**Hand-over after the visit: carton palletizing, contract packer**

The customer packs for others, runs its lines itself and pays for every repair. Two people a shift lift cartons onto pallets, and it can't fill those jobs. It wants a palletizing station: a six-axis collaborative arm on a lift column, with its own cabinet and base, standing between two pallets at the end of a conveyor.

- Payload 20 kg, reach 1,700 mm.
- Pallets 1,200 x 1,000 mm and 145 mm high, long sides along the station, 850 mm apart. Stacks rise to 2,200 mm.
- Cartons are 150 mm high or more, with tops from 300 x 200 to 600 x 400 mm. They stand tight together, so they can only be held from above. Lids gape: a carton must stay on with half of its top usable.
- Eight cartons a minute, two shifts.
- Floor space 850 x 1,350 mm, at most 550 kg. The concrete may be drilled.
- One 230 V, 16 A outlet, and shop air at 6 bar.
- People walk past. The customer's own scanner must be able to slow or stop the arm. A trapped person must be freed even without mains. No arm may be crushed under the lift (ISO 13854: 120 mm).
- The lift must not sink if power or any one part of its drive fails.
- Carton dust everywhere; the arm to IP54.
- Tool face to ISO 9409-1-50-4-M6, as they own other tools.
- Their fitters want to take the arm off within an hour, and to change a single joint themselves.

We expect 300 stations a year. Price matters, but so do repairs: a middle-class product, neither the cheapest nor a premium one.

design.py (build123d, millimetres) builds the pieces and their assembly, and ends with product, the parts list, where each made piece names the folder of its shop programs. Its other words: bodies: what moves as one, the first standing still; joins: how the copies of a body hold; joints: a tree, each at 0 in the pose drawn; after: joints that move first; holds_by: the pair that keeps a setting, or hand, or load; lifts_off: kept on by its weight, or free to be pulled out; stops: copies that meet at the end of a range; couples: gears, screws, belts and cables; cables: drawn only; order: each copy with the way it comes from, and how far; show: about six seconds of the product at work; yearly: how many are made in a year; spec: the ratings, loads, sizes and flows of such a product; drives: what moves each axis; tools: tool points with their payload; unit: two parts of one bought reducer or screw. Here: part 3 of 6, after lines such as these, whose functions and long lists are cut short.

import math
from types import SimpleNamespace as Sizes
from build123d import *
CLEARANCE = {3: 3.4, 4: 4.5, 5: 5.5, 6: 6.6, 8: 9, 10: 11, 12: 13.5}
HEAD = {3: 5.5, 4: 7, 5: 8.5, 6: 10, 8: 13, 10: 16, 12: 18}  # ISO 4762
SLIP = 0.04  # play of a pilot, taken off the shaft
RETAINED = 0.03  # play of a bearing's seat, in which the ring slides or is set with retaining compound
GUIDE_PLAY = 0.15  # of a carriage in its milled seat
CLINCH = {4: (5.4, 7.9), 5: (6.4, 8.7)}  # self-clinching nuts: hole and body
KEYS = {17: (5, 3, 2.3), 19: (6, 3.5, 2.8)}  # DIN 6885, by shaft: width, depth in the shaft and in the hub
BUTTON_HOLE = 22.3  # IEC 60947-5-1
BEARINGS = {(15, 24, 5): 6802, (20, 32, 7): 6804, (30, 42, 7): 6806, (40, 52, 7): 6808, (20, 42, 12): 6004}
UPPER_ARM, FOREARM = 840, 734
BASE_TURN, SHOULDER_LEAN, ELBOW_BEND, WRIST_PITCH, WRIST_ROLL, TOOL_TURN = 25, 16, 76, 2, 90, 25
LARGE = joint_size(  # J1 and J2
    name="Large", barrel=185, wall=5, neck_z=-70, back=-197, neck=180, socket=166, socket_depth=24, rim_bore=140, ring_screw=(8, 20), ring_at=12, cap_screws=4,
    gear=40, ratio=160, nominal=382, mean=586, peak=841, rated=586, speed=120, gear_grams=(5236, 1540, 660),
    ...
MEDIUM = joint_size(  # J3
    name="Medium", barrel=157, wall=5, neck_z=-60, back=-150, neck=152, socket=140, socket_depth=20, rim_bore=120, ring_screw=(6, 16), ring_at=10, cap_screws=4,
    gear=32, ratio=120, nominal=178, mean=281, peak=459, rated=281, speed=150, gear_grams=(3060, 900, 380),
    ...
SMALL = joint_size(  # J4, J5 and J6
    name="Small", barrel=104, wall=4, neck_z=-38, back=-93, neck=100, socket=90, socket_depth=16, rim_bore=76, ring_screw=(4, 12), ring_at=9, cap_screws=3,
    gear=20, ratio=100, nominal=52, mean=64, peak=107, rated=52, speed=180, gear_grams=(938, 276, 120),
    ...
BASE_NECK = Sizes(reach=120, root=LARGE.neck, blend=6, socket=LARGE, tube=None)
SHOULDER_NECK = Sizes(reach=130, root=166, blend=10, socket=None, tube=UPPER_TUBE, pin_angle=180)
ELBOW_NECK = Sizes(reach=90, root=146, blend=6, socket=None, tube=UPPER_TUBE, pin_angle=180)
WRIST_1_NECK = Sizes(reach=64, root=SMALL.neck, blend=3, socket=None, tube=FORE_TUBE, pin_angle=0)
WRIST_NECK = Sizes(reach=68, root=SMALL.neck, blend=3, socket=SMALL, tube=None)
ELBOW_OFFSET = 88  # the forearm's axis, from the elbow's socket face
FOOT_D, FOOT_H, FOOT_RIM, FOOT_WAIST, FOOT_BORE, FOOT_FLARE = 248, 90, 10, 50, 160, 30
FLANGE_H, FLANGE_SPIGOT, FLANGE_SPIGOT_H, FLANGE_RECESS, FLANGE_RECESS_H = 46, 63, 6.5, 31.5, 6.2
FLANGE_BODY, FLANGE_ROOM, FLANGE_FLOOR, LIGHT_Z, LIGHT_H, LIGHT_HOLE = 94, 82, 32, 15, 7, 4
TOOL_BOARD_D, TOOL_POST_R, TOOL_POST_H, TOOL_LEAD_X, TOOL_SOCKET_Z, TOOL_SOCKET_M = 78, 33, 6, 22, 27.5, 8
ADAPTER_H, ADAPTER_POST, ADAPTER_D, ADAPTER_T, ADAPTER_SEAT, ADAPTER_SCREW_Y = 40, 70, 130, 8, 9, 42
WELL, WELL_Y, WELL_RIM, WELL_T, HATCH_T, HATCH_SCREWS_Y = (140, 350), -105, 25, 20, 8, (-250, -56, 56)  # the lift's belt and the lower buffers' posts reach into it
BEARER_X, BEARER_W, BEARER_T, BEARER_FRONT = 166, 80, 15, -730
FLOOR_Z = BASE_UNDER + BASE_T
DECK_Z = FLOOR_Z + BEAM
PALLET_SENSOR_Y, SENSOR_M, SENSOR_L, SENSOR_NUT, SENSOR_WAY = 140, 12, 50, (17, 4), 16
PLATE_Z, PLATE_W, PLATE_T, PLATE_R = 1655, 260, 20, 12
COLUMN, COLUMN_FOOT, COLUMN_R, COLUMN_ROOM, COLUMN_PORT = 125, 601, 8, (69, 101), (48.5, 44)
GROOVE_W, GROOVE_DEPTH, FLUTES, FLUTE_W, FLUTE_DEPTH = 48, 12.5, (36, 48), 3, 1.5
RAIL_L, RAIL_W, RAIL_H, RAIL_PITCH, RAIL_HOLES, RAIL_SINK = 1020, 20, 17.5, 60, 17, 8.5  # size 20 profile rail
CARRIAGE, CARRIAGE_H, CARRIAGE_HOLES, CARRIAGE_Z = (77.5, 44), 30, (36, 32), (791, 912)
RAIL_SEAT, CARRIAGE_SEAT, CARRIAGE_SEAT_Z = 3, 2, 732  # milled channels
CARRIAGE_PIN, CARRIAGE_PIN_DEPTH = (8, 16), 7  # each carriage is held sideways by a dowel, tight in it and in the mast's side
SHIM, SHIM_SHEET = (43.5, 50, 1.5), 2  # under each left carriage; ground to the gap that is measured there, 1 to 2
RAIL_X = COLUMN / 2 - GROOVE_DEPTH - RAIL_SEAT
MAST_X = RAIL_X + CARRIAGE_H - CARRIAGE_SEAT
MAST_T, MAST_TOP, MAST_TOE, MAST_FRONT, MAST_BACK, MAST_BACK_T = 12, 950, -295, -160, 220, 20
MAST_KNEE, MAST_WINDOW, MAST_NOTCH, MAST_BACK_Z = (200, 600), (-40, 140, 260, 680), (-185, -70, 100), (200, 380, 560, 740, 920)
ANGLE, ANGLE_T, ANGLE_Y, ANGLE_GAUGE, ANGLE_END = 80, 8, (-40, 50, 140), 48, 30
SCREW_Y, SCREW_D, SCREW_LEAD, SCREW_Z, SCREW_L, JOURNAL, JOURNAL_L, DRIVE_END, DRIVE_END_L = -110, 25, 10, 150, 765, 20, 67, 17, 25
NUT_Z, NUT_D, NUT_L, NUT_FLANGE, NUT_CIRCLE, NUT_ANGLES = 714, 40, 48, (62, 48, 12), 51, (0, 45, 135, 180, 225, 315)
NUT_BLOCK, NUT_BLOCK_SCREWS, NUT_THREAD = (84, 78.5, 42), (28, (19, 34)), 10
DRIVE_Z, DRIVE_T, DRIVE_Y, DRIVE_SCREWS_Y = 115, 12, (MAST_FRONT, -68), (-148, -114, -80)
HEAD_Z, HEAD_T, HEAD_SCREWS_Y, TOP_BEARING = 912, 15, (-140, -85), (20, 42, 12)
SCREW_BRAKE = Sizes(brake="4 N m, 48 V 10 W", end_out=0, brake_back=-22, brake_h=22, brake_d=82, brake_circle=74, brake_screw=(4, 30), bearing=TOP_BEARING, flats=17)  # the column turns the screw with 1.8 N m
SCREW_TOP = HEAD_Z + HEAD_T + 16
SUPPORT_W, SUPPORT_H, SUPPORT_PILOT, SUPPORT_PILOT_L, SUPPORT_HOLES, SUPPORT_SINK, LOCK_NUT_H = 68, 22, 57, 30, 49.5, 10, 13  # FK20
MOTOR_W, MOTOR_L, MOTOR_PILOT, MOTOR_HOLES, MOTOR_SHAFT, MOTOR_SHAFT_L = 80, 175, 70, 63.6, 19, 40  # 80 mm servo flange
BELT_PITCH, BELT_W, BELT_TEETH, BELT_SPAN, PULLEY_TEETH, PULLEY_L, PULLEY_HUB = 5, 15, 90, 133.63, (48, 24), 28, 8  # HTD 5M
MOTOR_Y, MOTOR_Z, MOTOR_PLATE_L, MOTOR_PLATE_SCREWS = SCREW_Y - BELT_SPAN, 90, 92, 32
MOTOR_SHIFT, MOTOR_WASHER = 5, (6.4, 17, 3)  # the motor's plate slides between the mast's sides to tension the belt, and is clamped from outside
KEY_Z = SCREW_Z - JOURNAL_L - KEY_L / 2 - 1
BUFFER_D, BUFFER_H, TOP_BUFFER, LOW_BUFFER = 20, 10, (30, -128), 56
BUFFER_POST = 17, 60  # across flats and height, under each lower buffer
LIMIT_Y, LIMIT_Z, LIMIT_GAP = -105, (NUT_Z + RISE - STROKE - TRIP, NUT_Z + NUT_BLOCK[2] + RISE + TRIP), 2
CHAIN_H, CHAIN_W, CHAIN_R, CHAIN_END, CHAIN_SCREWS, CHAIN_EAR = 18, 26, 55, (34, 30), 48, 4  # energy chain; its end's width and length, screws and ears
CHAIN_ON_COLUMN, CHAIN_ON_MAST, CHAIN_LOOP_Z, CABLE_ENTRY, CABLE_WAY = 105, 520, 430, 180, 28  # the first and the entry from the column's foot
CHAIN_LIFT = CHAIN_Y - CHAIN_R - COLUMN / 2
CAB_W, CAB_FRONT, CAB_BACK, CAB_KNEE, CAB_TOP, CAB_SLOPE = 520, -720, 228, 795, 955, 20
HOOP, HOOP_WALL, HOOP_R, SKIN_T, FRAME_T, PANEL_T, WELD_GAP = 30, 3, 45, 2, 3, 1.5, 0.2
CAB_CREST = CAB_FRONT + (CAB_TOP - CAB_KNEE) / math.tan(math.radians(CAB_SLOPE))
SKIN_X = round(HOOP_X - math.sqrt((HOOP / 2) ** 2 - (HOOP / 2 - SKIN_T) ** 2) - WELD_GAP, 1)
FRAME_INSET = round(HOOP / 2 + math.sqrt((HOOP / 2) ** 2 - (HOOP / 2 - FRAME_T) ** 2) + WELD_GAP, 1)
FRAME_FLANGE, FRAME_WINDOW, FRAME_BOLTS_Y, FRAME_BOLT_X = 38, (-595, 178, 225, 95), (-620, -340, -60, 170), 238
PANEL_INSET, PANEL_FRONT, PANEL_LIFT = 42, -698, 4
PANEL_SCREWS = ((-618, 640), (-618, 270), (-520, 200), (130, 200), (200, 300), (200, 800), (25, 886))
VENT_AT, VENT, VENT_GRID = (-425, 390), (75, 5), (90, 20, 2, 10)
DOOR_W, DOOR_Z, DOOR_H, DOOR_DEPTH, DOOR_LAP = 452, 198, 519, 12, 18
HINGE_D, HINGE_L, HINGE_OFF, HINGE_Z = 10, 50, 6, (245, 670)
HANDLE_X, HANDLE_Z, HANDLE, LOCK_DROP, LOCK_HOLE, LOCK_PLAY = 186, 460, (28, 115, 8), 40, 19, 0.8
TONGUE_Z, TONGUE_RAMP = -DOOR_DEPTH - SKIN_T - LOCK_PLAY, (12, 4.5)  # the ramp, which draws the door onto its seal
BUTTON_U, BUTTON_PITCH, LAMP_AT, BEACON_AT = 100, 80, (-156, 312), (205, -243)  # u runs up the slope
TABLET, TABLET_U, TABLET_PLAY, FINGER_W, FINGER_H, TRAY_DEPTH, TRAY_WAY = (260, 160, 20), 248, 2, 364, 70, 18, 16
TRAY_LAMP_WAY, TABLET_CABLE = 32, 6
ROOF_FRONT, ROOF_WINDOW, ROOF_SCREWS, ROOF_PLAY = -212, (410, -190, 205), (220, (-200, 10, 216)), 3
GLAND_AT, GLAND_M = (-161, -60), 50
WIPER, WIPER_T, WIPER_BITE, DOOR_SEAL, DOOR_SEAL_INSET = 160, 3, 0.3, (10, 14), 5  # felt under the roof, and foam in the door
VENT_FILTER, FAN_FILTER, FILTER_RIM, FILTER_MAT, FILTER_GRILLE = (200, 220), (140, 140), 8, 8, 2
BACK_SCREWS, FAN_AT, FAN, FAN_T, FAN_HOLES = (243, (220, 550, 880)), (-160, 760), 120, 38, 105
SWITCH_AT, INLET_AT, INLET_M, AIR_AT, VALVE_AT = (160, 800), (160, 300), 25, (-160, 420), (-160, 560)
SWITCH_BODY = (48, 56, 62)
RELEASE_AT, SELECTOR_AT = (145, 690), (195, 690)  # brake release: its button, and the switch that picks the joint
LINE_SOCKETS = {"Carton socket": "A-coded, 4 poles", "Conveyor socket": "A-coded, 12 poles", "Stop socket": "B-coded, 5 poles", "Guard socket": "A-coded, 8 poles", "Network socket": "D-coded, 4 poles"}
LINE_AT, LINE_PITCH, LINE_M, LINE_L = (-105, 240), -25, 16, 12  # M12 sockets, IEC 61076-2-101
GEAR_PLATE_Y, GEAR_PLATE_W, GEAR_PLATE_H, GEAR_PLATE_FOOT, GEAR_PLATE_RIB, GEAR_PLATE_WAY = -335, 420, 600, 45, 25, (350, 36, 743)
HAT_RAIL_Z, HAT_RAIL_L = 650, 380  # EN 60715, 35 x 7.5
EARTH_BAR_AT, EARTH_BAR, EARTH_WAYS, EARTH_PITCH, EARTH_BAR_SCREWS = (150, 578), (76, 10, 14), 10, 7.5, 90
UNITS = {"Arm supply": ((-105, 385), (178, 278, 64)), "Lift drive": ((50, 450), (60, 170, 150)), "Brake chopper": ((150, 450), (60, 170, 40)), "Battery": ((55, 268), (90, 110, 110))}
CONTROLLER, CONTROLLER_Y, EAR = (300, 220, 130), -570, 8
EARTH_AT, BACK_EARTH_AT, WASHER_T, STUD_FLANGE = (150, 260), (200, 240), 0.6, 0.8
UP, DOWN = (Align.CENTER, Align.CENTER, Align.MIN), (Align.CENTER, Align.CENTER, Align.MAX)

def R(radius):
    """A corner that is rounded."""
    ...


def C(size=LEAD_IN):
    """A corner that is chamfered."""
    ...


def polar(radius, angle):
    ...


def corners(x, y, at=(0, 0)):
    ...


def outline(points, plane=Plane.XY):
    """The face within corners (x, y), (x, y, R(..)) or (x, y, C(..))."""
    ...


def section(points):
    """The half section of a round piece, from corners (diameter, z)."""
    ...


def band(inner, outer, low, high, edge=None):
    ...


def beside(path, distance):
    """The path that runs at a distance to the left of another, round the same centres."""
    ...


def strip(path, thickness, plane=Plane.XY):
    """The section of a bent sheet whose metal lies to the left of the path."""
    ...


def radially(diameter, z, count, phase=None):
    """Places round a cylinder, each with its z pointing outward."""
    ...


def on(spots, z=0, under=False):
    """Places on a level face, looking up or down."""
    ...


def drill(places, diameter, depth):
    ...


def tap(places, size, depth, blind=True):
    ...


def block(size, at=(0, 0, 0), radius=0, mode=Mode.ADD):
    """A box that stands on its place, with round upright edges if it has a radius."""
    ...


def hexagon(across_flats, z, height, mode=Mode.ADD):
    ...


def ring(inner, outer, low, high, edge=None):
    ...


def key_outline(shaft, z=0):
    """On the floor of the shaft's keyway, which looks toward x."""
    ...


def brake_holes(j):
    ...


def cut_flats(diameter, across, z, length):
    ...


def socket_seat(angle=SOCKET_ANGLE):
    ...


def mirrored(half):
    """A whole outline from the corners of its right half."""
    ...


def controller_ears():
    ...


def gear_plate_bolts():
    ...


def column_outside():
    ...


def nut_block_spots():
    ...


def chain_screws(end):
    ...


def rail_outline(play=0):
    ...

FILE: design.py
def carriage_spots():
    return corners(CARRIAGE_HOLES[1] / 2, CARRIAGE_HOLES[0] / 2)


def make_carriage():
    length, width = CARRIAGE
    with BuildPart() as carriage:
        block((CARRIAGE_H - 4.6, width, 50.5), ((CARRIAGE_H + 4.6) / 2, 0, -25.25))
        block((CARRIAGE_H - 5.8, width - 1.4, length), ((CARRIAGE_H + 3.4) / 2, 0, -length / 2))
        extrude(outline(rail_outline(0.15), Plane.XY.offset(-length / 2)), amount=length, dir=(0, 0, 1), mode=Mode.SUBTRACT)
        drill([Pos(CARRIAGE_H, y, z) * Rot(0, 90, 0) for y, z in carriage_spots()], 5, 7)
        drill([Pos(CARRIAGE_H, 0, 0) * Rot(0, 90, 0)], CARRIAGE_PIN[0], CARRIAGE_PIN_DEPTH)
    return carriage.part


def make_carriage_shim():
    with BuildPart() as shim:
        block(SHIM, radius=2)
        drill(on(carriage_spots(), SHIM[2]), CLEARANCE[5], SHIM[2])
        drill(on([(0, 0)], SHIM[2]), CLEARANCE[CARRIAGE_PIN[0]], SHIM[2])
    return shim.part


def mast_screws():
    """Through the mast's side, as (y, z), by thread."""
    return {5: [(y, level + z) for level in CARRIAGE_Z for y, z in carriage_spots()],
            6: [(y, DRIVE_Z + DRIVE_T / 2) for y in DRIVE_SCREWS_Y] + [(y, HEAD_Z + HEAD_T / 2) for y in HEAD_SCREWS_Y],
            8: [(MAST_BACK - MAST_BACK_T / 2, z) for z in MAST_BACK_Z]}


def motor_plate_screws():
    return [(MOTOR_Y + side * MOTOR_PLATE_SCREWS, MOTOR_Z + DRIVE_T / 2) for side in (1, -1)]


def mast_threads():
    return {10: [(y, FLOOR_Z + ANGLE_GAUGE) for y in ANGLE_Y], SENSOR_M: [(LIMIT_Y, z) for z in LIMIT_Z]}


def carriage_pins():
    return [(0, level) for level in CARRIAGE_Z]


def carriage_seat(z):
    """It runs out past the mast's top."""
    top = MAST_TOP + CARRIAGE[1] / 2
    return outline([(*p, R(11)) for p in corners((CARRIAGE[1] + GUIDE_PLAY) / 2, (top - CARRIAGE_SEAT_Z) / 2, (0, (top + CARRIAGE_SEAT_Z) / 2))], Plane.XY.offset(z))


def mast_side(inner, seat):
    """Flat, with y along x and z along y; inner is the level of the face that looks at the column. A spanner reaches the screw's lock nut through its notch."""
    (y0, y1, z0, z1), (front, back, roof) = MAST_WINDOW, MAST_NOTCH
    with BuildPart() as side:
        extrude(outline([(MAST_TOE, FLOOR_Z), (front, FLOOR_Z), (front, roof, R(8)), (back, roof, R(8)), (back, FLOOR_Z), (MAST_BACK, FLOOR_Z), (MAST_BACK, MAST_TOP, R(6)),
                         (MAST_FRONT, MAST_TOP, R(6)), (MAST_FRONT, MAST_KNEE[1], R(60)), (MAST_TOE, MAST_KNEE[0], R(20))]), amount=MAST_T, dir=(0, 0, 1))
        block((y1 - y0, z1 - z0, MAST_T), ((y0 + y1) / 2, (z0 + z1) / 2, 0), 30, Mode.SUBTRACT)
        for size, spots in mast_screws().items():
            drill(on(spots, MAST_T), CLEARANCE[size], MAST_T)
        drill(on(motor_plate_screws(), MAST_T), 6 + MOTOR_SHIFT, MAST_T)
        for size, spots in mast_threads().items():
            tap(on(spots, MAST_T), size, MAST_T, blind=False)
        extrude(carriage_seat(inner), amount=seat, both=True, mode=Mode.SUBTRACT)
        drill(on(carriage_pins(), MAST_T), CARRIAGE_PIN[0], MAST_T)
    return side.part


def make_right_mast_side():
    return mast_side(0, CARRIAGE_SEAT)


def make_left_mast_side():
    return mast_side(MAST_T, CARRIAGE_SEAT + SHIM[2])


def edge_threads(spots):
    """In both edges of a piece between the mast's sides, from (y, z). They are milled in one set-up to 0.02, and the left carriages' shims take up what column, rails and carriages are off."""
    return [Pos(side * MAST_X, y, z) * Rot(0, 90 * side, 0) for side in (1, -1) for y, z in spots]


def mast_back_threads():
    return edge_threads([(0, z - FLOOR_Z) for z in MAST_BACK_Z])


def mast_chain_end():
    return on_front(0, CHAIN_ON_MAST + CHAIN_END[1] / 2 - FLOOR_Z, -MAST_BACK_T / 2)


def make_mast_back():
    with BuildPart() as back:
        block((2 * MAST_X, MAST_BACK_T, MAST_TOP - FLOOR_Z))
        tap(mast_back_threads(), 8, 20)
        tap(chain_screws(mast_chain_end()), 5, 12)
    return back.part

def make_chain_end():
    """The energy chain runs along y; the cables are tied to its comb, which isn't drawn"""
    width, length = CHAIN_END
    with BuildPart() as end:
        block((CHAIN_SCREWS + 14, length, CHAIN_EAR), radius=3)
        block((width, length, 2 * CHAIN_LIFT))
        block((CHAIN_W + 1, length, CHAIN_H + 1), (0, 0, CHAIN_LIFT - (CHAIN_H + 1) / 2), mode=Mode.SUBTRACT)
        drill(on(pair((0, 0), CHAIN_SCREWS), CHAIN_EAR), CLEARANCE[5], CHAIN_EAR)
    return end.part


def angle_holes():
    return ([Pos(ANGLE_T, y - ANGLE_Y[1], ANGLE_GAUGE) * Rot(0, 90, 0) for y in ANGLE_Y], on([(ANGLE_GAUGE, y - ANGLE_Y[1]) for y in ANGLE_Y], ANGLE_T))


ANGLE_L = ANGLE_Y[2] - ANGLE_Y[0] + 2 * ANGLE_END


def make_mast_angle():
    upright, flat = angle_holes()
    with BuildPart() as angle:
        extrude(outline([(0, 0), (ANGLE, 0), (ANGLE, ANGLE_T), (ANGLE_T, ANGLE_T), (ANGLE_T, ANGLE), (0, ANGLE)], Plane.XZ.offset(-ANGLE_L / 2)), amount=ANGLE_L, dir=(0, -1, 0))
        drill(upright, CLEARANCE[10], ANGLE_T)
        drill(flat, CLEARANCE[12], ANGLE_T)
    return angle.part


def support_holes():
    return corners(SUPPORT_HOLES / 2, SUPPORT_HOLES / 2, (0, SCREW_Y))


def motor_holes():
    return corners(MOTOR_HOLES / 2, MOTOR_HOLES / 2, (0, MOTOR_Y))


def drive_plate_threads():
    return edge_threads([(y, DRIVE_T / 2) for y in DRIVE_SCREWS_Y])


def motor_plate_threads():
    return edge_threads([(y, DRIVE_T / 2) for y, _ in motor_plate_screws()])


def make_motor_plate():
    with BuildPart() as plate:
        block((2 * MAST_X, MOTOR_PLATE_L, DRIVE_T), (0, MOTOR_Y, 0))
        drill(on([(0, MOTOR_Y)], DRIVE_T), MOTOR_PILOT, DRIVE_T)
        tap(on(motor_holes(), DRIVE_T), 6, DRIVE_T, blind=False)
        tap(motor_plate_threads(), 6, 15)
    return plate.part


def make_drive_plate():
    with BuildPart() as plate:
        block((2 * MAST_X, DRIVE_Y[1] - DRIVE_Y[0], DRIVE_T), (0, sum(DRIVE_Y) / 2, 0))
        drill(on([(0, SCREW_Y)], DRIVE_T), SUPPORT_PILOT, DRIVE_T)
        tap(on(support_holes(), DRIVE_T), 6, DRIVE_T, blind=False)
        tap(drive_plate_threads(), 6, 15)
    return plate.part


def top_buffers():
    return [(side * TOP_BUFFER[0], TOP_BUFFER[1]) for side in (1, -1)]


def head_plate_threads():
    return edge_threads([(y, HEAD_T / 2) for y in HEAD_SCREWS_Y])


def screw_brake_holes():
    return [(x, SCREW_Y + y) for x, y in brake_holes(SCREW_BRAKE)]


def make_head_plate():
    lip = SCREW_Z + SCREW_L - HEAD_Z
    with BuildPart() as plate:
        block((2 * MAST_X, DRIVE_Y[1] - MAST_FRONT, HEAD_T), (0, (DRIVE_Y[1] + MAST_FRONT) / 2, 0))
        drill(on([(0, SCREW_Y)], HEAD_T), TOP_BEARING[1] + RETAINED, HEAD_T - lip)
        drill(on([(0, SCREW_Y)], HEAD_T), TOP_BEARING[1] - 5, HEAD_T)
        tap(on(top_buffers(), HEAD_T), 6, HEAD_T, blind=False)
        tap(on(screw_brake_holes(), HEAD_T), SCREW_BRAKE.brake_screw[0], 10)
        tap(head_plate_threads(), 6, 15)
    return plate.part


def nut_holes():
    return [(x, SCREW_Y + y) for x, y in (polar(NUT_CIRCLE / 2, a) for a in NUT_ANGLES)]


def nut_block_holes():
    return [Pos(x, -COLUMN / 2 - NUT_BLOCK[1], z) * Rot(90, 0, 0) for x, z in nut_block_spots()]


def make_nut_block():
    with BuildPart() as bracket:
        block(NUT_BLOCK, (0, -COLUMN / 2 - NUT_BLOCK[1] / 2, 0))
        drill(on([(0, SCREW_Y)], NUT_BLOCK[2]), NUT_D, NUT_BLOCK[2])
        tap(on(nut_holes(), under=True), 6, NUT_THREAD)
        drill(nut_block_holes(), CLEARANCE[8], NUT_BLOCK[1])
    return bracket.part


def make_ball_screw():
    low, top, brake = -JOURNAL_L - DRIVE_END_L, SCREW_TOP - SCREW_Z, HEAD_Z + HEAD_T - SCREW_Z
    with BuildPart() as screw:
        revolve(section([(0, low), (DRIVE_END, low, C()), (DRIVE_END, -JOURNAL_L), (JOURNAL, -JOURNAL_L), (JOURNAL, 0), (SCREW_D, 0, C(1)), (SCREW_D, SCREW_L, C(1)),
                         (TOP_BEARING[0] - RETAINED, SCREW_L), (TOP_BEARING[0] - RETAINED, top, C()), (0, top)]), axis=Axis.Z)
        cut_flats(TOP_BEARING[0], SCREW_BRAKE.flats, brake, top - brake)
        extrude(key_outline(DRIVE_END, KEY_Z - SCREW_Z), amount=DRIVE_END, mode=Mode.SUBTRACT)
    return screw.part


def make_ball_nut():
    with BuildPart() as nut:
        Cylinder(NUT_FLANGE[0] / 2, NUT_FLANGE[2], align=DOWN)
        Box(*NUT_FLANGE, align=DOWN, mode=Mode.INTERSECT)
        revolve(section([(0, 0), (NUT_D - SLIP, 0), (NUT_D - SLIP, NUT_L, C(0.8)), (0, NUT_L)]), axis=Axis.Z)
        drill(on([(x, y - SCREW_Y) for x, y in nut_holes()]), CLEARANCE[6], NUT_FLANGE[2])
        Hole(SCREW_D / 2 + 0.2)
    return nut.part


def make_support_housing():
    holes = on([(x, y - SCREW_Y) for x, y in support_holes()], SUPPORT_H)
    with BuildPart() as housing:
        block((SUPPORT_W, SUPPORT_W, SUPPORT_H), radius=4)
        Cylinder((SUPPORT_PILOT - SLIP) / 2, SUPPORT_PILOT_L, align=DOWN)
        drill(on([(0, 0)], SUPPORT_H), 30.2, SUPPORT_H + SUPPORT_PILOT_L)
        drill(holes, CLEARANCE[6], SUPPORT_H)
        drill(holes, HEAD[6] + 1, SUPPORT_SINK)
    return housing.part


def make_support_sleeve():
    """The inner rings of its two angular contact bearings, with the spacers."""
    return ring(JOURNAL, 30, SCREW_Z - JOURNAL_L + LOCK_NUT_H - DRIVE_Z - DRIVE_T, SCREW_Z - DRIVE_Z - DRIVE_T)


def make_lock_nut():
    with BuildPart() as nut:
        block((30, 30, LOCK_NUT_H), radius=8)
        Hole(JOURNAL / 2)
    return nut.part


def make_servo_motor():
    with BuildPart() as motor:
        block((MOTOR_W, MOTOR_W, 8), radius=5)
        extrude(outline([(*p, C(24)) for p in corners(MOTOR_W / 2, MOTOR_W / 2)], Plane.XY.offset(8)), amount=MOTOR_L - 38)
        with Locations((0, 0, MOTOR_L - 30)):
            Cylinder(MOTOR_W / 2 - 4, 30, align=UP)
        block((26, 22, 14), (0, 0, MOTOR_L), 3)
        Cylinder((MOTOR_PILOT - SLIP) / 2, 3, align=DOWN)
        drill(on([(x, y - MOTOR_Y) for x, y in motor_holes()], 8), CLEARANCE[6], 8)
        drill(on([(0, 0)], -3, under=True), MOTOR_SHAFT + 0.2, 40)
    return motor.part


def make_servo_shaft():
    with BuildPart() as shaft:
        revolve(section([(0, -MOTOR_SHAFT_L), (MOTOR_SHAFT, -MOTOR_SHAFT_L, C()), (MOTOR_SHAFT, 36.9), (0, 36.9)]), axis=Axis.Z)
        extrude(key_outline(MOTOR_SHAFT, KEY_Z - MOTOR_Z - DRIVE_T), amount=MOTOR_SHAFT, mode=Mode.SUBTRACT)
    return shaft.part


def pitch_radius(teeth):
    return teeth * BELT_PITCH / (2 * math.pi)


def belt_point(run, lift):
    """The point at run along the belt, from where it leaves the large pulley, and lift outside its pitch line."""
    r1, r2 = (pitch_radius(n) for n in PULLEY_TEETH)
    a = math.asin((r1 - r2) / BELT_SPAN)
    straight, small = BELT_SPAN * math.cos(a), r2 * (math.pi - 2 * a)
    if run < straight:
        return (r1 + lift) * math.sin(a) + run * math.cos(a), (r1 + lift) * math.cos(a) - run * math.sin(a)
    if run < straight + small:
        turn = math.pi / 2 - a - (run - straight) / r2
        return BELT_SPAN + (r2 + lift) * math.cos(turn), (r2 + lift) * math.sin(turn)
    run -= straight + small
    if run < straight:
        return BELT_SPAN + (r2 + lift) * math.sin(a) - run * math.cos(a), -(r2 + lift) * math.cos(a) - run * math.sin(a)
    turn = a - math.pi / 2 - (run - straight) / r1
    return (r1 + lift) * math.cos(turn), (r1 + lift) * math.sin(turn)


def make_belt():
    r1, r2 = (pitch_radius(n) + 1.2 for n in PULLEY_TEETH)
    a = math.asin((r1 - r2) / BELT_SPAN)
    one, two = (r1 * math.sin(a), r1 * math.cos(a)), (BELT_SPAN + r2 * math.sin(a), r2 * math.cos(a))
    teeth = [belt_point((k + 0.5) * BELT_PITCH + u, lift) for k in range(BELT_TEETH) for u, lift in ((-1.5, -0.55), (-0.8, -2.4), (0.8, -2.4), (1.5, -0.55))]
    with BuildPart() as belt:
        with BuildSketch():
            with BuildLine():
                Line(one, two)
                ThreePointArc(two, (BELT_SPAN + r2, 0), (two[0], -two[1]))
                Line((two[0], -two[1]), (one[0], -one[1]))
                ThreePointArc((one[0], -one[1]), (-r1, 0), one)
            make_face()
        extrude(amount=BELT_W)
        extrude(outline(teeth), amount=BELT_W, dir=(0, 0, 1), mode=Mode.SUBTRACT)
    return belt.part


def pulley_hub(teeth):
    return min(2 * pitch_radius(teeth) - 3, 40)


def make_pulley(teeth, bore):
    """Its hub's end lies on z = 0 with the teeth below."""
    radius, face = pitch_radius(teeth) - 0.572, PULLEY_L - PULLEY_HUB - 3
    x, y = belt_point((30.5 if teeth == min(PULLEY_TEETH) else 80.5) * BELT_PITCH, 0)
    phase = math.degrees(math.atan2(y, x - BELT_SPAN * (teeth == min(PULLEY_TEETH)))) - 90
    with BuildPart() as pulley:
        revolve(section([(bore, 0), (pulley_hub(teeth), 0), (pulley_hub(teeth), -PULLEY_HUB), (2 * radius + 6, -PULLEY_HUB), (2 * radius + 6, -PULLEY_HUB - 1.5), (2 * radius, -PULLEY_HUB - 1.5),
                         (2 * radius, 1.5 - PULLEY_L), (2 * radius + 6, 1.5 - PULLEY_L), (2 * radius + 6, -PULLEY_L), (bore, -PULLEY_L)]), axis=Axis.Z)
        with BuildSketch(Plane.XY.offset(1.5 - PULLEY_L)), PolarLocations(radius, teeth, start_angle=phase):
            RectangleRounded(4.3, 3.1, 0.9)
        extrude(amount=face, mode=Mode.SUBTRACT)
        drill(radially(pulley_hub(teeth) + 1, -PULLEY_HUB / 2, 1, 0), 5, (pulley_hub(teeth) - bore) / 2 + 2)
        block((bore / 2 + KEYS[bore][2], KEYS[bore][0] + SLIP, PULLEY_L), ((bore / 2 + KEYS[bore][2]) / 2, 0, -PULLEY_L), mode=Mode.SUBTRACT)
    return pulley.part


def make_buffer_post():
    with BuildPart() as post:
        hexagon(BUFFER_POST[0], 0, BUFFER_POST[1])
        Cylinder(3, HATCH_T, align=DOWN)
        drill(on([(0, 0)], BUFFER_POST[1]), 6, 14)
    return post.part


def make_buffer():
    with BuildPart() as buffer:
        revolve(section([(0, -12), (6, -12), (6, 0), (BUFFER_D, 0), (BUFFER_D, BUFFER_H, R(2)), (0, BUFFER_H)]), axis=Axis.Z)
    return buffer.part


# ================================================================ cabinet
def cabinet_path(inset=0):
    """The side view's outline as (y, z), from the back over the top and down the front."""
    radius = R(HOOP_R + HOOP / 2)
    return beside([(CAB_BACK, CAB_TOP), (CAB_CREST, CAB_TOP, radius), (CAB_FRONT, CAB_KNEE, radius), (CAB_FRONT, DECK_Z)], inset)


def sharp(path):
    return [p[:2] for p in path]


def on_slope(x, u, lift=0):
    return Pos(0, CAB_FRONT, CAB_KNEE) * Rot(CAB_SLOPE, 0, 0) * Pos(x, u, lift)


def on_front(x, z, y=CAB_FRONT):
    return Pos(x, y, z) * Rot(90, 0, 0)


def on_back(x, z, y=CAB_BACK + SKIN_T):
    return Pos(x, y, z) * Rot(-90, 0, 0)


def make_hoop():
    path = cabinet_path(HOOP / 2)
    with BuildPart() as hoop:
        with BuildLine(Plane.YZ):
            FilletPolyline(*sharp(path), radius=HOOP_R)
        with BuildSketch(Plane((0, *path[0]), z_dir=(0, -1, 0))):
            Circle(HOOP / 2)
            Circle(HOOP / 2 - HOOP_WALL, mode=Mode.SUBTRACT)
        sweep()
    return hoop.part


def button_places():
    """Left to right: lamp, start, reset, stop, emergency stop, lamp; and a lamp by the tablet."""
    return [on_slope(BUTTON_PITCH * (k - 2.5), BUTTON_U) for k in range(6)] + [on_slope(*LAMP_AT)]


def roof_screws():
    return [(side * ROOF_SCREWS[0], y) for side in (1, -1) for y in ROOF_SCREWS[1]]


def make_console():
    """Front, slope and top in one sheet."""
    width, front, back = ROOF_WINDOW
    with BuildPart() as console:
        extrude(strip(cabinet_path(), SKIN_T, Plane.YZ.offset(-SKIN_X)), amount=2 * SKIN_X, dir=(1, 0, 0))
        with BuildSketch(Plane(on_front(0, 0))):
            with Locations((0, DOOR_Z + DOOR_H / 2)):
                RectangleRounded(DOOR_W - 2 * DOOR_LAP, DOOR_H - 2 * DOOR_LAP, 8)
            with Locations(*[(side * BEARER_X, DECK_Z) for side in (1, -1)]):
                Rectangle(BEARER_W + 2, 2 * BEARER_T + 2)
        extrude(amount=-SKIN_T, mode=Mode.SUBTRACT)
        with BuildSketch(Plane(on_slope(0, TABLET_U))):
            RectangleRounded(TABLET[0] + 2 * TABLET_PLAY, TABLET[1] + 2 * TABLET_PLAY, 6)
            RectangleRounded(FINGER_W, FINGER_H, 4)
        extrude(amount=-SKIN_T, mode=Mode.SUBTRACT)
        drill(button_places() + on([BEACON_AT], CAB_TOP), BUTTON_HOLE, SKIN_T)
        block((width, back - front, SKIN_T), (0, (front + back) / 2, CAB_TOP - SKIN_T), 10, Mode.SUBTRACT)
        drill(on(roof_screws(), CAB_TOP), CLINCH[4][0], SKIN_T)
    return console.part


def folded(start, end, thickness, radius, height, z=0):
    """A flange that rises from the plate's edge start to end; the plate lies left of that edge."""
    along, outer = Vector(end) - Vector(start), radius + thickness
    out = Vector(along.Y, -along.X).normalized()
    plane = Plane(Vector(*start, z), x_dir=out, z_dir=-along)
    extrude(strip([(-1, 0), (outer, 0, R(outer)), (outer, height)], thickness, plane), amount=along.length, dir=along)


def pan(width, height, thickness, depth):
    """A plate with four flanges, to outer sizes."""
    flat = corners(width / 2 - 2 * thickness, height / 2 - 2 * thickness)
    extrude(outline(flat), amount=thickness)
    for start, end in zip(flat, flat[1:] + flat[:1]):
        folded(start, end, thickness, thickness, depth)


def lock_spot():
    """The door is drawn from behind."""
    return -HANDLE_X, HANDLE_Z - LOCK_DROP - DOOR_Z - DOOR_H / 2


def make_door():
    with BuildPart() as door:
        pan(DOOR_W, DOOR_H, PANEL_T, DOOR_DEPTH)
        drill(on([lock_spot()], PANEL_T), LOCK_HOLE + 0.3, PANEL_T)
    return door.part


TRAY, TRAY_LAMP = (FINGER_W + 10, TABLET[1] + 16), (LAMP_AT[0], LAMP_AT[1] - TABLET_U)


def make_tray():
    with BuildPart() as tray:
        pan(*TRAY, PANEL_T, TRAY_DEPTH)
        drill(on([TRAY_LAMP], PANEL_T), TRAY_LAMP_WAY, PANEL_T)
        drill(on([(0, 0)], PANEL_T), TRAY_WAY, PANEL_T)  # the tablet's cable
    return tray.part


def make_tray_sealant():
    """It shuts a corner between two of the tray's flanges."""
    bend = 2 * PANEL_T
    with BuildPart() as bead:
        extrude(outline([(0, 0), (bend, 0), (bend, bend, R(PANEL_T)), (0, bend)]), amount=TRAY_DEPTH)
    return bead.part


def frame_threads(side):
    """Screws of the side panel, then of the back panel; the frame's outer face lies on x = 0."""
    return ([Pos(0, y, z) * Rot(0, 90 * side, 0) for y, z in PANEL_SCREWS], [on_back(side * (BACK_SCREWS[0] - CAB_W / 2), z, CAB_BACK) for z in BACK_SCREWS[1]])


def side_frame(side):
    """The black border of a side, with a flange on the base and one for the back panel."""
    bend, (front, back, low, inset) = 2 * FRAME_T, FRAME_WINDOW
    edge, window = cabinet_path(FRAME_INSET), sharp(cabinet_path(inset))
    plane = Plane.YZ.offset(-FRAME_T * (side > 0))
    sill = window[2][1] + (front - window[2][0]) * math.tan(math.radians(CAB_SLOPE))
    with BuildPart() as frame:
        extrude(outline([(CAB_BACK - bend, edge[0][1]), *edge[1:3], (edge[3][0], DECK_Z + bend), (CAB_BACK - bend, DECK_Z + bend)], plane), amount=FRAME_T, dir=(1, 0, 0))
        extrude(outline([(back, low, R(20)), (back, window[0][1], R(20)), (*window[1], R(20)), (front, sill, R(20)), (front, low, R(20))], plane), amount=FRAME_T, dir=(1, 0, 0), mode=Mode.SUBTRACT)
        foot = [(0, DECK_Z + bend + 1), (0, DECK_Z, R(bend)), (-side * FRAME_FLANGE, DECK_Z)]
        extrude(strip(foot[::-side], FRAME_T, Plane.XZ.offset(FRAME_FLANGE + 4 - CAB_BACK)), amount=CAB_BACK - FRAME_FLANGE - 4 - edge[3][0] - 12, dir=(0, -1, 0))
        rear = [(0, CAB_BACK - bend - 1), (0, CAB_BACK, R(bend)), (-side * FRAME_FLANGE, CAB_BACK)]
        extrude(strip(rear[::side], FRAME_T, Plane.XY.offset(DECK_Z + 20)), amount=edge[0][1] - DECK_Z - 35, dir=(0, 0, 1))
        drill(on([(side * (FRAME_BOLT_X - CAB_W / 2), y) for y in FRAME_BOLTS_Y], DECK_Z + FRAME_T), CLEARANCE[6] + 0.4, FRAME_T)
        drill([p for places in frame_threads(side) for p in places], CLINCH[5][0], FRAME_T)
    return frame.part


def make_right_frame():
    return side_frame(1)


def make_left_frame():
    return side_frame(-1)


def make_side_panel():
    """Flat, with y along x and z along y."""
    top = sharp(cabinet_path(PANEL_INSET))
    knee = top[2][1] + (PANEL_FRONT - top[2][0]) * math.tan(math.radians(CAB_SLOPE))
    with BuildPart() as panel:
        with BuildSketch():
            add(outline([(PANEL_FRONT, DECK_Z + PANEL_LIFT, R(3)), (CAB_BACK, DECK_Z + PANEL_LIFT, R(3)), (CAB_BACK, top[0][1], R(3)), (*top[1], R(20)), (PANEL_FRONT, knee, R(20))]))
            with Locations(VENT_AT), GridLocations(*VENT_GRID):
                SlotOverall(*VENT, mode=Mode.SUBTRACT)
            with Locations(*PANEL_SCREWS):
                Circle(CLEARANCE[5] / 2, mode=Mode.SUBTRACT)
        extrude(amount=PANEL_T)
    return panel.part


def back_screws():
    return [(side * BACK_SCREWS[0], z) for side in (1, -1) for z in BACK_SCREWS[1]]


def fan_holes():
    return corners(FAN_HOLES / 2, FAN_HOLES / 2, FAN_AT)


def pair(at, span):
    return [(at[0] + side * span / 2, at[1]) for side in (1, -1)]


def line_spots():
    return [(LINE_AT[0] + k * LINE_PITCH, LINE_AT[1]) for k in range(len(LINE_SOCKETS))]


def make_back_panel():
    """Flat, with z along y."""
    with BuildPart() as panel:
        with BuildSketch():
            add(outline([(CAB_W / 2, DECK_Z + 1), (CAB_W / 2, CAB_TOP, R(HOOP / 2)), (-CAB_W / 2, CAB_TOP, R(HOOP / 2)), (-CAB_W / 2, DECK_Z + 1)]))
            with Locations(FAN_AT), GridLocations(1, 10, 1, 10):
                SlotOverall(FAN - 36, VENT[1], mode=Mode.SUBTRACT)
            for spots, diameter in ((back_screws(), CLEARANCE[5]), (fan_holes() + pair(AIR_AT, 64) + pair(VALVE_AT, 64), CLEARANCE[4]), ([SWITCH_AT, RELEASE_AT, SELECTOR_AT], BUTTON_HOLE),
                                    ([INLET_AT], INLET_M + 0.4), ([AIR_AT], 14), (line_spots(), LINE_M + 0.4)):
                with Locations(*spots):
                    Circle(diameter / 2, mode=Mode.SUBTRACT)
        extrude(amount=SKIN_T)
    return panel.part


def roof_opening():
    """It follows the column into its grooves, so that no finger gets in beside the rails."""
    h, wall, floor, rail, top = COLUMN / 2 + ROOF_PLAY, GROOVE_W / 2 - ROOF_PLAY, RAIL_X + RAIL_SEAT + ROOF_PLAY, RAIL_W / 2 + ROOF_PLAY, RAIL_X + RAIL_H + ROOF_PLAY
    quarter = [(h, h, R(COLUMN_R + ROOF_PLAY)), (h, wall, R(2)), (floor, wall, R(2)), (floor, rail, R(2)), (top, rail, R(2))]
    return outline(mirrored(quarter + [(x, -y, how) for x, y, how in quarter[::-1]]))


def make_roof():
    with BuildPart() as roof:
        block((2 * SKIN_X - 4, CAB_BACK - ROOF_FRONT, PANEL_T), (0, (CAB_BACK + ROOF_FRONT) / 2, 0), 4)
        extrude(roof_opening(), amount=PANEL_T, dir=(0, 0, 1), mode=Mode.SUBTRACT)
        drill(on(roof_screws(), PANEL_T), CLEARANCE[4], PANEL_T)
        drill(on([GLAND_AT], PANEL_T), GLAND_M + 0.5, PANEL_T)
    return roof.part


def make_column_wiper():
    """Bonded under the roof, it shuts the gap round the column and wipes it and the rails."""
    with BuildSketch() as way:
        add(outline(column_outside()[::-1]))
        with PolarLocations(RAIL_X, 2):
            add(outline(rail_outline()))
        offset(amount=-WIPER_BITE)
    with BuildPart() as wiper:
        block((WIPER, WIPER, WIPER_T), radius=10)
        extrude(way.sketch, amount=WIPER_T, dir=(0, 0, 1), mode=Mode.SUBTRACT)
    return wiper.part


def unit_ears(name):
    (x, z), (width, height, _) = UNITS[name]
    return [(x + a, z + side * (height / 2 + EAR)) for side in (1, -1) for a in ((-60, 60) if width > 100 else (0,))]


def hat_rail_holes():
    return [(x, HAT_RAIL_Z) for x in (-180, -35, 180)]


def gear_plate_threads():
    """From the plate's foot, on its front face."""
    return [on_front(x, z - DECK_Z - BEARER_T, 0) for x, z in [p for name in UNITS for p in unit_ears(name)] + hat_rail_holes() + [EARTH_AT] + pair(EARTH_BAR_AT, EARTH_BAR_SCREWS)]


def make_gear_plate():
    """It carries the electrics."""
    bend, half = 2 * FRAME_T, GEAR_PLATE_W / 2
    with BuildPart() as plate:
        extrude(strip([(FRAME_T, GEAR_PLATE_H), (FRAME_T, 0, R(bend)), (-GEAR_PLATE_FOOT, 0)][::-1], FRAME_T, Plane.YZ.offset(bend - half)), amount=GEAR_PLATE_W - 2 * bend, dir=(1, 0, 0))
        extrude(strip([(-half, GEAR_PLATE_RIB), (-half, 0, R(bend)), (half, 0, R(bend)), (half, GEAR_PLATE_RIB)], FRAME_T, Plane.XY.offset(20)), amount=GEAR_PLATE_H - 20, dir=(0, 0, 1))
        with BuildSketch(Plane(on_front(0, GEAR_PLATE_WAY[2] - DECK_Z - BEARER_T, 0))):
            RectangleRounded(*GEAR_PLATE_WAY[:2], 10)
        extrude(amount=-FRAME_T, mode=Mode.SUBTRACT)
        drill(on([(x, y - GEAR_PLATE_Y) for x, y in gear_plate_bolts()], FRAME_T), CLEARANCE[6], FRAME_T)
        drill(gear_plate_threads(), CLINCH[5][0], FRAME_T)
    return plate.part


# ================================================================ the cabinet's fittings and electrics, all bought
def make_hinge_post():
    """The lower half, with its pin; its lug is welded to the console."""
    with BuildPart() as half:
        revolve(section([(0, -HINGE_L / 2), (3, -HINGE_L / 2), (HINGE_D, 5 - HINGE_L / 2), (HINGE_D, 0), (5, 0), (5, 14, C()), (0, 14)]), axis=Axis.Z)
        block((4, HINGE_OFF, HINGE_L / 2 - 6), (0, HINGE_OFF / 2, 6 - HINGE_L / 2))
    return half.part


def make_hinge_cap():
    with BuildPart() as half:
        revolve(section([(0, HINGE_L / 2), (3, HINGE_L / 2), (HINGE_D, HINGE_L / 2 - 5), (HINGE_D, 0), (0, 0)]), axis=Axis.Z)
        block((HINGE_OFF, 4, HINGE_L / 2 - 7), (HINGE_OFF / 2, 0, 1))
        drill(on([(0, 0)], under=True), 5.1, 15)
    return half.part


def make_handle():
    """Its lock lies on the z axis."""
    with BuildPart() as handle:
        block(HANDLE, (0, LOCK_DROP, 0), 8)
        block((HANDLE[0] - 10, HANDLE[1] - 42, 4), (0, LOCK_DROP + 14, HANDLE[2] - 4), 4, Mode.SUBTRACT)
        Cylinder(LOCK_HOLE / 2, DOOR_DEPTH, align=DOWN)
        Hole(6.1)
    return handle.part


def make_lock_barrel():
    with BuildPart() as barrel:
        revolve(section([(0, HANDLE[2] + 1), (15, HANDLE[2] + 1), (15, HANDLE[2]), (12, HANDLE[2]), (12, TONGUE_Z), (0, TONGUE_Z)]), axis=Axis.Z)
        block((1.5, 8, 8), (0, 0, HANDLE[2] - 7), mode=Mode.SUBTRACT)
        block((6, 6, 3), (0, 0, TONGUE_Z - 3))
        drill(on([(0, 0)], TONGUE_Z - 3, under=True), 4, 10)
    return barrel.part


def make_lock_tongue():
    with BuildPart() as tongue:
        block((44, 16, 3), (12, 0, TONGUE_Z - 3), 5)
        extrude(strip([(0, TONGUE_Z), (-8, TONGUE_Z, R(4)), (-8 - TONGUE_RAMP[0], TONGUE_Z - TONGUE_RAMP[1])], 3, Plane.YZ.offset(16)), amount=18, dir=(1, 0, 0))
        block((6.1, 6.1, 3), (0, 0, TONGUE_Z - 3), mode=Mode.SUBTRACT)
    return tongue.part


def panel_body(collar, height):
    """A bezel with its M22 barrel."""
    with BuildPart() as body:
        revolve(section([(0, -16), (22, -16), (22, 0), (collar, 0), (collar, height, C(min(1.5, height / 2))), (0, height)]), axis=Axis.Z)
    return body.part


def panel_head(diameter, z, height, edge):
    with BuildPart() as head:
        revolve(section([(0, z), (diameter, z), (diameter, z + height, R(edge)), (0, z + height)]), axis=Axis.Z)
    return head.part


def make_mushroom():
    with BuildPart() as head:
        revolve(section([(0, 11), (22, 11), (22, 20), (40, 22), (40, 37, R(8)), (0, 39)]), axis=Axis.Z)
    return head.part


def make_contact_block():
    """Its collar screws onto the barrel behind the panel."""
    with BuildPart() as contacts:
        revolve(section([(0, -SKIN_T - 30), (29, -SKIN_T - 30), (29, -SKIN_T), (22, -SKIN_T), (22, -17), (0, -17)]), axis=Axis.Z)
        block((20, 20, 18), (0, 0, -SKIN_T - 48), 2)
    return contacts.part


def make_switch_body():
    """The load-break contacts, with their terminals."""
    width, height, depth = SWITCH_BODY
    with BuildPart() as body:
        block((width, height, depth - 12), (0, 0, -SKIN_T - depth), 3)
        revolve(section([(0, -SKIN_T - 12), (36, -SKIN_T - 12), (36, -SKIN_T), (0, -SKIN_T)]), axis=Axis.Z)
        drill(on([(0, 0)], -SKIN_T), 22, 15)
    return body.part


def make_switch_knob():
    with BuildPart() as knob:
        revolve(section([(0, 4), (40, 4), (40, 12, C(1)), (0, 12)]), axis=Axis.Z)
        block((12, 46, 16), (0, 0, 12), 4)
        drill([Pos(6, 14, 20) * Rot(0, 90, 0)], 7, 12)  # for a padlock
    return knob.part


def make_selector_knob():
    with BuildPart() as knob:
        revolve(section([(0, 11), (23, 11), (23, 15, C(1)), (0, 15)]), axis=Axis.Z)
        block((7, 22, 12), (0, 0, 15), 3)
    return knob.part


def make_line_socket():
    with BuildPart() as socket:
        hexagon(20, 0, 4)
        revolve(section([(0, -LINE_L), (LINE_M, -LINE_L, C()), (LINE_M, 4), (15, 4), (15, 14, C()), (12, 14), (12, 5), (8.2, 5), (8.2, 13), (0, 13)]), axis=Axis.Z)
    return socket.part


def make_filter_frame(size):
    """Magnets in its rim hold it on the sheet, which lies under z = 0; it pulls off for a new mat."""
    width, height = (side - 2 * FILTER_RIM for side in size)
    with BuildPart() as frame:
        block((*size, FILTER_MAT + FILTER_GRILLE), radius=6)
        block((width, height, FILTER_MAT), radius=2, mode=Mode.SUBTRACT)
        with BuildSketch(Plane.XY.offset(FILTER_MAT)), GridLocations(width / 3, height / 3, 3, 3):
            RectangleRounded(width / 3 - 3, height / 3 - 3, 3)
        extrude(amount=FILTER_GRILLE, mode=Mode.SUBTRACT)
    return frame.part


def make_filter_mat(size):
    with BuildPart() as mat:
        block((size[0] - 2 * FILTER_RIM, size[1] - 2 * FILTER_RIM, FILTER_MAT), radius=2)
    return mat.part


def make_door_seal():
    """It is drawn free; the lock squeezes it by a quarter."""
    width, height = DOOR_W - 2 * DOOR_SEAL_INSET, DOOR_H - 2 * DOOR_SEAL_INSET
    with BuildPart() as seal:
        block((width, height, DOOR_SEAL[1]), radius=DOOR_SEAL[0] + 5)
        block((width - 2 * DOOR_SEAL[0], height - 2 * DOOR_SEAL[0], DOOR_SEAL[1]), radius=5, mode=Mode.SUBTRACT)
    return seal.part


def make_tablet():
    with BuildPart() as tablet:
        block((TABLET[0], TABLET[1], TABLET[2] - 1), radius=6)
        block((TABLET[0] - 24, TABLET[1] - 24, 1), (0, 0, TABLET[2] - 2), mode=Mode.SUBTRACT)
        drill(on([(0, 0)], under=True), TRAY_WAY + 10, 3)  # recess of its cable's outlet
    return tablet.part


def make_screen():
    with BuildPart() as screen:
        block((TABLET[0] - 27, TABLET[1] - 27, 1), (0, 0, TABLET[2] - 2))
    return screen.part


def make_gland(thread, bore, across_flats, height):
    with BuildPart() as gland:
        hexagon(across_flats, 0, 5)
        revolve(section([(0, -12), (thread, -12), (thread, 0), (across_flats - 4, 0), (across_flats - 4, height, R(3)), (0, height)]), axis=Axis.Z)
        Hole(bore / 2)
    return gland.part


def make_earth_lug():
    with BuildPart() as lug:
        block((10, 22, 1), (0, 6, 0), 4)
        block((6, 8, 5), (0, 13, 0))
        drill(on([(0, 0)], 1), CLEARANCE[5], 1)
    return lug.part


def make_earth_bar():
    """A clamp for each wire."""
    with BuildPart() as bar:
        block(EARTH_BAR)
        block((EARTH_BAR_SCREWS + EARTH_BAR[1], EARTH_BAR[1], 2), radius=2)
        drill(on(pair((0, 0), EARTH_BAR_SCREWS), 2), CLEARANCE[5], 2)
        drill(on([(EARTH_PITCH * (k - (EARTH_WAYS - 1) / 2), 0) for k in range(EARTH_WAYS)], EARTH_BAR[2]), 4.2, 1)
    return bar.part


def make_earth_stud():
    with BuildPart() as stud:
        revolve(section([(0, 0), (6.5, 0), (6.5, STUD_FLANGE), (5, STUD_FLANGE), (5, 10, C()), (0, 10)]), axis=Axis.Z)
    return stud.part


def make_edge_guard():
    """It lines the cables' way through the gear plate, which lies under z = 0."""
    width, height = GEAR_PLATE_WAY[:2]
    with BuildPart() as guard:
        block((width, height, FRAME_T), (0, 0, -FRAME_T), 10)
        for z in (0, -FRAME_T - 1.5):
            block((width + 4, height + 4, 1.5), (0, 0, z), 12)
        block((width - 3, height - 3, FRAME_T + 3), (0, 0, -FRAME_T - 1.5), 8.5, Mode.SUBTRACT)
    return guard.part


def make_toothed_washer():
    with BuildPart() as washer:
        with BuildSketch():
            Circle(5)
            Circle(5.3 / 2, mode=Mode.SUBTRACT)
            with PolarLocations(5, 10):
                Rectangle(2.4, 0.8, mode=Mode.SUBTRACT)
        extrude(amount=WASHER_T)
    return washer.part


def make_hat_rail():
    with BuildPart() as rail:
        extrude(strip([(-17.5, 6.5), (-13.5, 6.5), (-13.5, 0), (13.5, 0), (13.5, 6.5), (17.5, 6.5)], 1, Plane.YZ.offset(-HAT_RAIL_L / 2)), amount=HAT_RAIL_L, dir=(1, 0, 0))
        drill(on([(x, 0) for x, _ in hat_rail_holes()], 1), CLEARANCE[5], 1)
    return rail.part


def make_module(size):
    """It clips over the rail's lips; z = 0 is the rail's back."""
    width, height, depth = size
    with BuildPart() as module:
        block((width, height, depth - 20), (0, 0, 4))
        block((width, min(45, height - 20), 20), (0, 0, depth - 16))
        block((width, 35.2, 1), (0, 0, 6.5), mode=Mode.SUBTRACT)
        block((width, 34, 2.5), (0, 0, 4), mode=Mode.SUBTRACT)
    return module.part

def make_unit(name):
    """A case with cooling ribs and ears for its screws."""
    (x, z), (width, height, depth) = UNITS[name]
    with BuildPart() as unit:
        block((width, height, depth))
        block((width, height + 4 * EAR, 2))
        for k in range(5):
            block((width - 20, 3, 2), (0, 10 * k - 20, depth - 2), mode=Mode.SUBTRACT)
        drill(on([(a - x, b - z) for a, b in unit_ears(name)], 2), CLEARANCE[5], 2)
    return unit.part


def make_controller():
    with BuildPart() as controller:
        block(CONTROLLER, radius=4)
        block((2 * BEARER_X + 24, CONTROLLER[1] - 20, 2))
        for k in range(9):
            block((4, CONTROLLER[1] - 120, 3), (20 * k - 80, -30, CONTROLLER[2] - 3), mode=Mode.SUBTRACT)
        drill(on([(x, y - CONTROLLER_Y) for x, y in controller_ears()], 2), CLEARANCE[6], 2)
    return controller.part


def make_fan():
    """It moves about 90 m3/h through the filters, which carry off 450 W at 15 K."""
    with BuildPart() as fan:
        block((FAN, FAN, FAN_T), radius=6)
        revolve(band(44, FAN - 4, 3, FAN_T), axis=Axis.Z, mode=Mode.SUBTRACT)
        for x, y in corners(30, 30):
            block((48, 48, 3), (x, y, 0), 16, Mode.SUBTRACT)
        for k in range(7):
            add(Rot(0, 0, 360 * k / 7) * Pos(38, 0, FAN_T / 2) * Rot(35, 0, 0) * Solid.make_box(36, 22, 1.5, Plane((-18.5, -11, -0.75))))
        drill(on(corners(FAN_HOLES / 2, FAN_HOLES / 2), under=True), 4, 12)
    return fan.part


def make_regulator():
    """Filter, regulator and gauge; its outlet points through the panel, and the shop's air plugs onto its nipple."""
    with BuildPart() as regulator:
        block((80, 44, 50), radius=4)
        for y, radius, length in ((22, 15, 36), (-22, 19, 80)):
            with Locations(Pos(0, y, 27) * Rot(-math.copysign(90, y), 0, 0)):
                Cylinder(radius, length, align=UP)
        with Locations((0, 0, 50)):
            Cylinder(20, 14, align=UP)
        Cylinder(6.5, 14, align=DOWN)
        with Locations(Pos(40, 0, 27) * Rot(0, 90, 0)):
            Cylinder(6, 24, align=UP)
        drill(on(pair((0, 0), 64), under=True), 4, 10)
    return regulator.part


def make_valve():
    with BuildPart() as valve:
        block((80, 36, 28), radius=2)
        for side in (1, -1):
            block((22, 30, 30), (side * 51, 0, 2), 2)
        drill(on(pair((0, 0), 64), under=True), 4, 10)
    return valve.part


# ================================================================ where the pieces go, and in which order
PLACES, BODIES, JOINS, SCREWS, STANDOFFS = {}, {"base": []}, [], {}, {}
HERE, FLIP, ABOVE, BELOW = Location(), Rot(180, 0, 0), (0, 0, 1), (0, 0, -1)
STANDARDS = {"Cap": "ISO4762", "Sunk": "ISO10642", "Button": "ISO7380", "Set": "ISO4026", "Hex": "ISO4017"}


def spot(frame, x=0, y=0, z=0):
    return [round(v, 3) + 0.0 for v in (frame * Pos(x, y, z)).position]


def way(frame, x=0, y=0, z=1):
    return [round(v, 6) + 0.0 for v in ((frame * Pos(x, y, z)).position - frame.position).normalized()]


def fit(name, body, *places):
    """Notes copies of a piece on a body, and gives their names."""
    known = PLACES.setdefault(name, [])
    names = [f"{name}-{len(known) + k + 1}" for k in range(len(places))]
    known.extend(places)
    BODIES.setdefault(body, []).extend(names)
    return names


def copies(name, piece):
    return [place * piece for place in PLACES[name]]


def join(how, names, *others):
    JOINS.extend([name, other, how] for name in names for other in others)
    return names


def put(names, frame=HERE, side=ABOVE, travel=300):
    return [{"put": names, "from": way(frame, *side), "travel": travel}]


def brought(names, *moves):
    """What goes in round a corner; the moves lead from its place outward."""
    return [{"put": names, "path": [list(move) for move in moves]}]


def poured(names):
    return [{"put": names, "in_place": "poured"}]


def group(name, steps, frame=HERE, side=ABOVE, travel=300):
    """What is built aside, and then goes in as one."""
    return [{"group": name, "steps": steps}, *put(["@" + name], frame, side, travel)]


def each(name, body, places, frame=HERE, travel=100):
    """Copies that come along their own z: one step for those that share a direction."""
    steps = {}
    for place in places:
        steps.setdefault(tuple(way(frame * place)), []).extend(fit(name, body, frame * place))
    return [{"put": names, "from": list(direction), "travel": travel} for direction, names in steps.items()]


def named(steps):
    return [name for step in steps for name in step["put"]]


def screws(kind, size, length, body, places, frame=HERE, lift=0):
    """Those of the arm, gripper and lift are class 12.9 (countersunk 10.9), set with threadlocker, which also seals their holes."""
    name = f"{kind} screw M{size}x{length}"
    SCREWS[name] = {"bought": f"{STANDARDS[kind]} M{size}x{length}"}
    return each(name, body, [place * Pos(0, 0, lift) for place in places], frame, length + 10)


def dowels(size, body, places, seat, frame=HERE):
    """Each stands on its place, pressed into the seat."""
    name = "Dowel {}x{}".format(*size)
    SCREWS[name] = {"bought": "ISO2338 {}x{}".format(*size)}
    steps = each(name, body, places, frame, size[1] + 10)
    join("press", named(steps), *seat)
    return steps


def clinch_nuts(size, sheet, places, thickness, frame=HERE):
    """Behind the sheet, under the places of their screws."""
    steps = each(f"Clinch nut M{size}", "base", [p * Pos(0, 0, -thickness) * FLIP for p in places], frame, 10)
    join("press", named(steps), *sheet)
    return steps


def bearing(sizes, inner_body, outer_body, place):
    return fit(f"Bearing {BEARINGS[sizes]} inner ring", inner_body, place), fit(f"Bearing {BEARINGS[sizes]} outer ring", outer_body, place)


# ---------------------------------------------------------------- the arm's frames: each joint's housing, and its output
def in_socket(j, neck):
    return Pos(neck.reach + neck.socket.stop, 0, j.neck_z) * Rot(0, -90, 0)


J1_OUTPUT = Pos(0, 0, PLATE_Z + FOOT_H + LARGE.stop) * FLIP
J1_HOUSING = J1_OUTPUT * Rot(0, 0, 90 - BASE_TURN)
J2_OUTPUT = J1_HOUSING * in_socket(LARGE, BASE_NECK)
J2_HOUSING = J2_OUTPUT * Rot(0, 0, 180 - SHOULDER_LEAN)
J3_HOUSING = J2_HOUSING * Pos(UPPER_ARM, 0, LARGE.neck_z - MEDIUM.neck_z) * Rot(0, 0, 180)
J3_OUTPUT = J3_HOUSING * Rot(0, 0, 180 - ELBOW_BEND)
J4_HOUSING = J3_OUTPUT * Pos(FOREARM, 0, MEDIUM.stop + ELBOW_OFFSET) * Rot(0, 180, 0) * Pos(0, 0, -SMALL.neck_z)
J4_OUTPUT = J4_HOUSING * Rot(0, 0, 180 - WRIST_PITCH)
J5_HOUSING = J4_OUTPUT * in_socket(SMALL, WRIST_NECK).inverse()
J5_OUTPUT = J5_HOUSING * Rot(0, 0, WRIST_ROLL)
J6_HOUSING = J5_OUTPUT * in_socket(SMALL, WRIST_NECK).inverse()
J6_OUTPUT = J6_HOUSING * Rot(0, 0, TOOL_TURN)
UPPER_AXIS = J2_HOUSING * Pos(0, 0, LARGE.neck_z) * Rot(0, 90, 0)
FORE_AXIS = J3_OUTPUT * Pos(0, 0, MEDIUM.stop + ELBOW_OFFSET) * Rot(0, 90, 0)
FLANGE = J6_OUTPUT * Pos(0, 0, SMALL.stop)
TOOL = FLANGE * Pos(0, 0, FLANGE_H) * FLIP
GRIP_TOP = TOOL * Pos(0, 0, -ADAPTER_H)
TOOL_BOARD = FLANGE * Pos(0, 0, FLANGE_FLOOR - TOOL_POST_H) * FLIP
FOOT_SOCKET = Pos(0, 0, PLATE_Z) * socket_seat()


def axis(name, j, housing, neck, cap, case, output, parent, child, carried=False, across=None):
    """carried: the housing turns with the link beyond, and the output stands. across: the way that the bus's ribbon lies at the output."""
    fixed, turning = (child, parent) if carried else (parent, child)
    mouth_at = Plane(spot(case, z=j.output_z + j.web + 2), x_dir=across or way(output, 1, 0, 0), z_dir=way(case)).location
    return Sizes(name=name, j=j, housing=housing, neck=neck, cap=cap, case=case, output=output, parent=parent, child=child, fixed=fixed, turning=turning, rotor=f"{name} rotor", carried=carried,
                 mouth=mouth_at, tail=case * Pos(0, 0, j.support_z - 1) * FLIP, board_at=case * Rot(0, 0, j.board.turn) * Pos(0, 0, j.board_z) * FLIP)


AXES = J1, J2, J3, J4, J5, J6 = (
    axis("J1", LARGE, "Base housing", BASE_NECK, "Base cap", J1_HOUSING, J1_OUTPUT, "column", "shoulder", carried=True, across=way(FOOT_SOCKET, 0, 1, 0)),
    axis("J2", LARGE, "Shoulder housing", SHOULDER_NECK, "Shoulder cap", J2_HOUSING, J2_OUTPUT, "shoulder", "upper arm", carried=True, across=way(J1_HOUSING, 0, 1, 0)),
    axis("J3", MEDIUM, "Elbow housing", ELBOW_NECK, "Elbow cap", J3_HOUSING, J3_OUTPUT, "upper arm", "forearm", across=way(J4_HOUSING, 0, 1, 0)),
    axis("J4", SMALL, "First wrist housing", WRIST_1_NECK, "Wrist cap", J4_HOUSING, J4_OUTPUT, "forearm", "wrist 1"),
    axis("J5", SMALL, "Wrist housing", WRIST_NECK, "Wrist cap", J5_HOUSING, J5_OUTPUT, "wrist 1", "wrist 2"),
    axis("J6", SMALL, "Wrist housing", WRIST_NECK, "Flat cap", J6_HOUSING, J6_OUTPUT, "wrist 2", "tool"))


def standoffs(size, length, stud, body, places, frame):
    name = f"Standoff M{size}x{length} stud {stud}"
    STANDOFFS[name] = size, length, stud
    return each(name, body, places, frame, length + stud + 10)
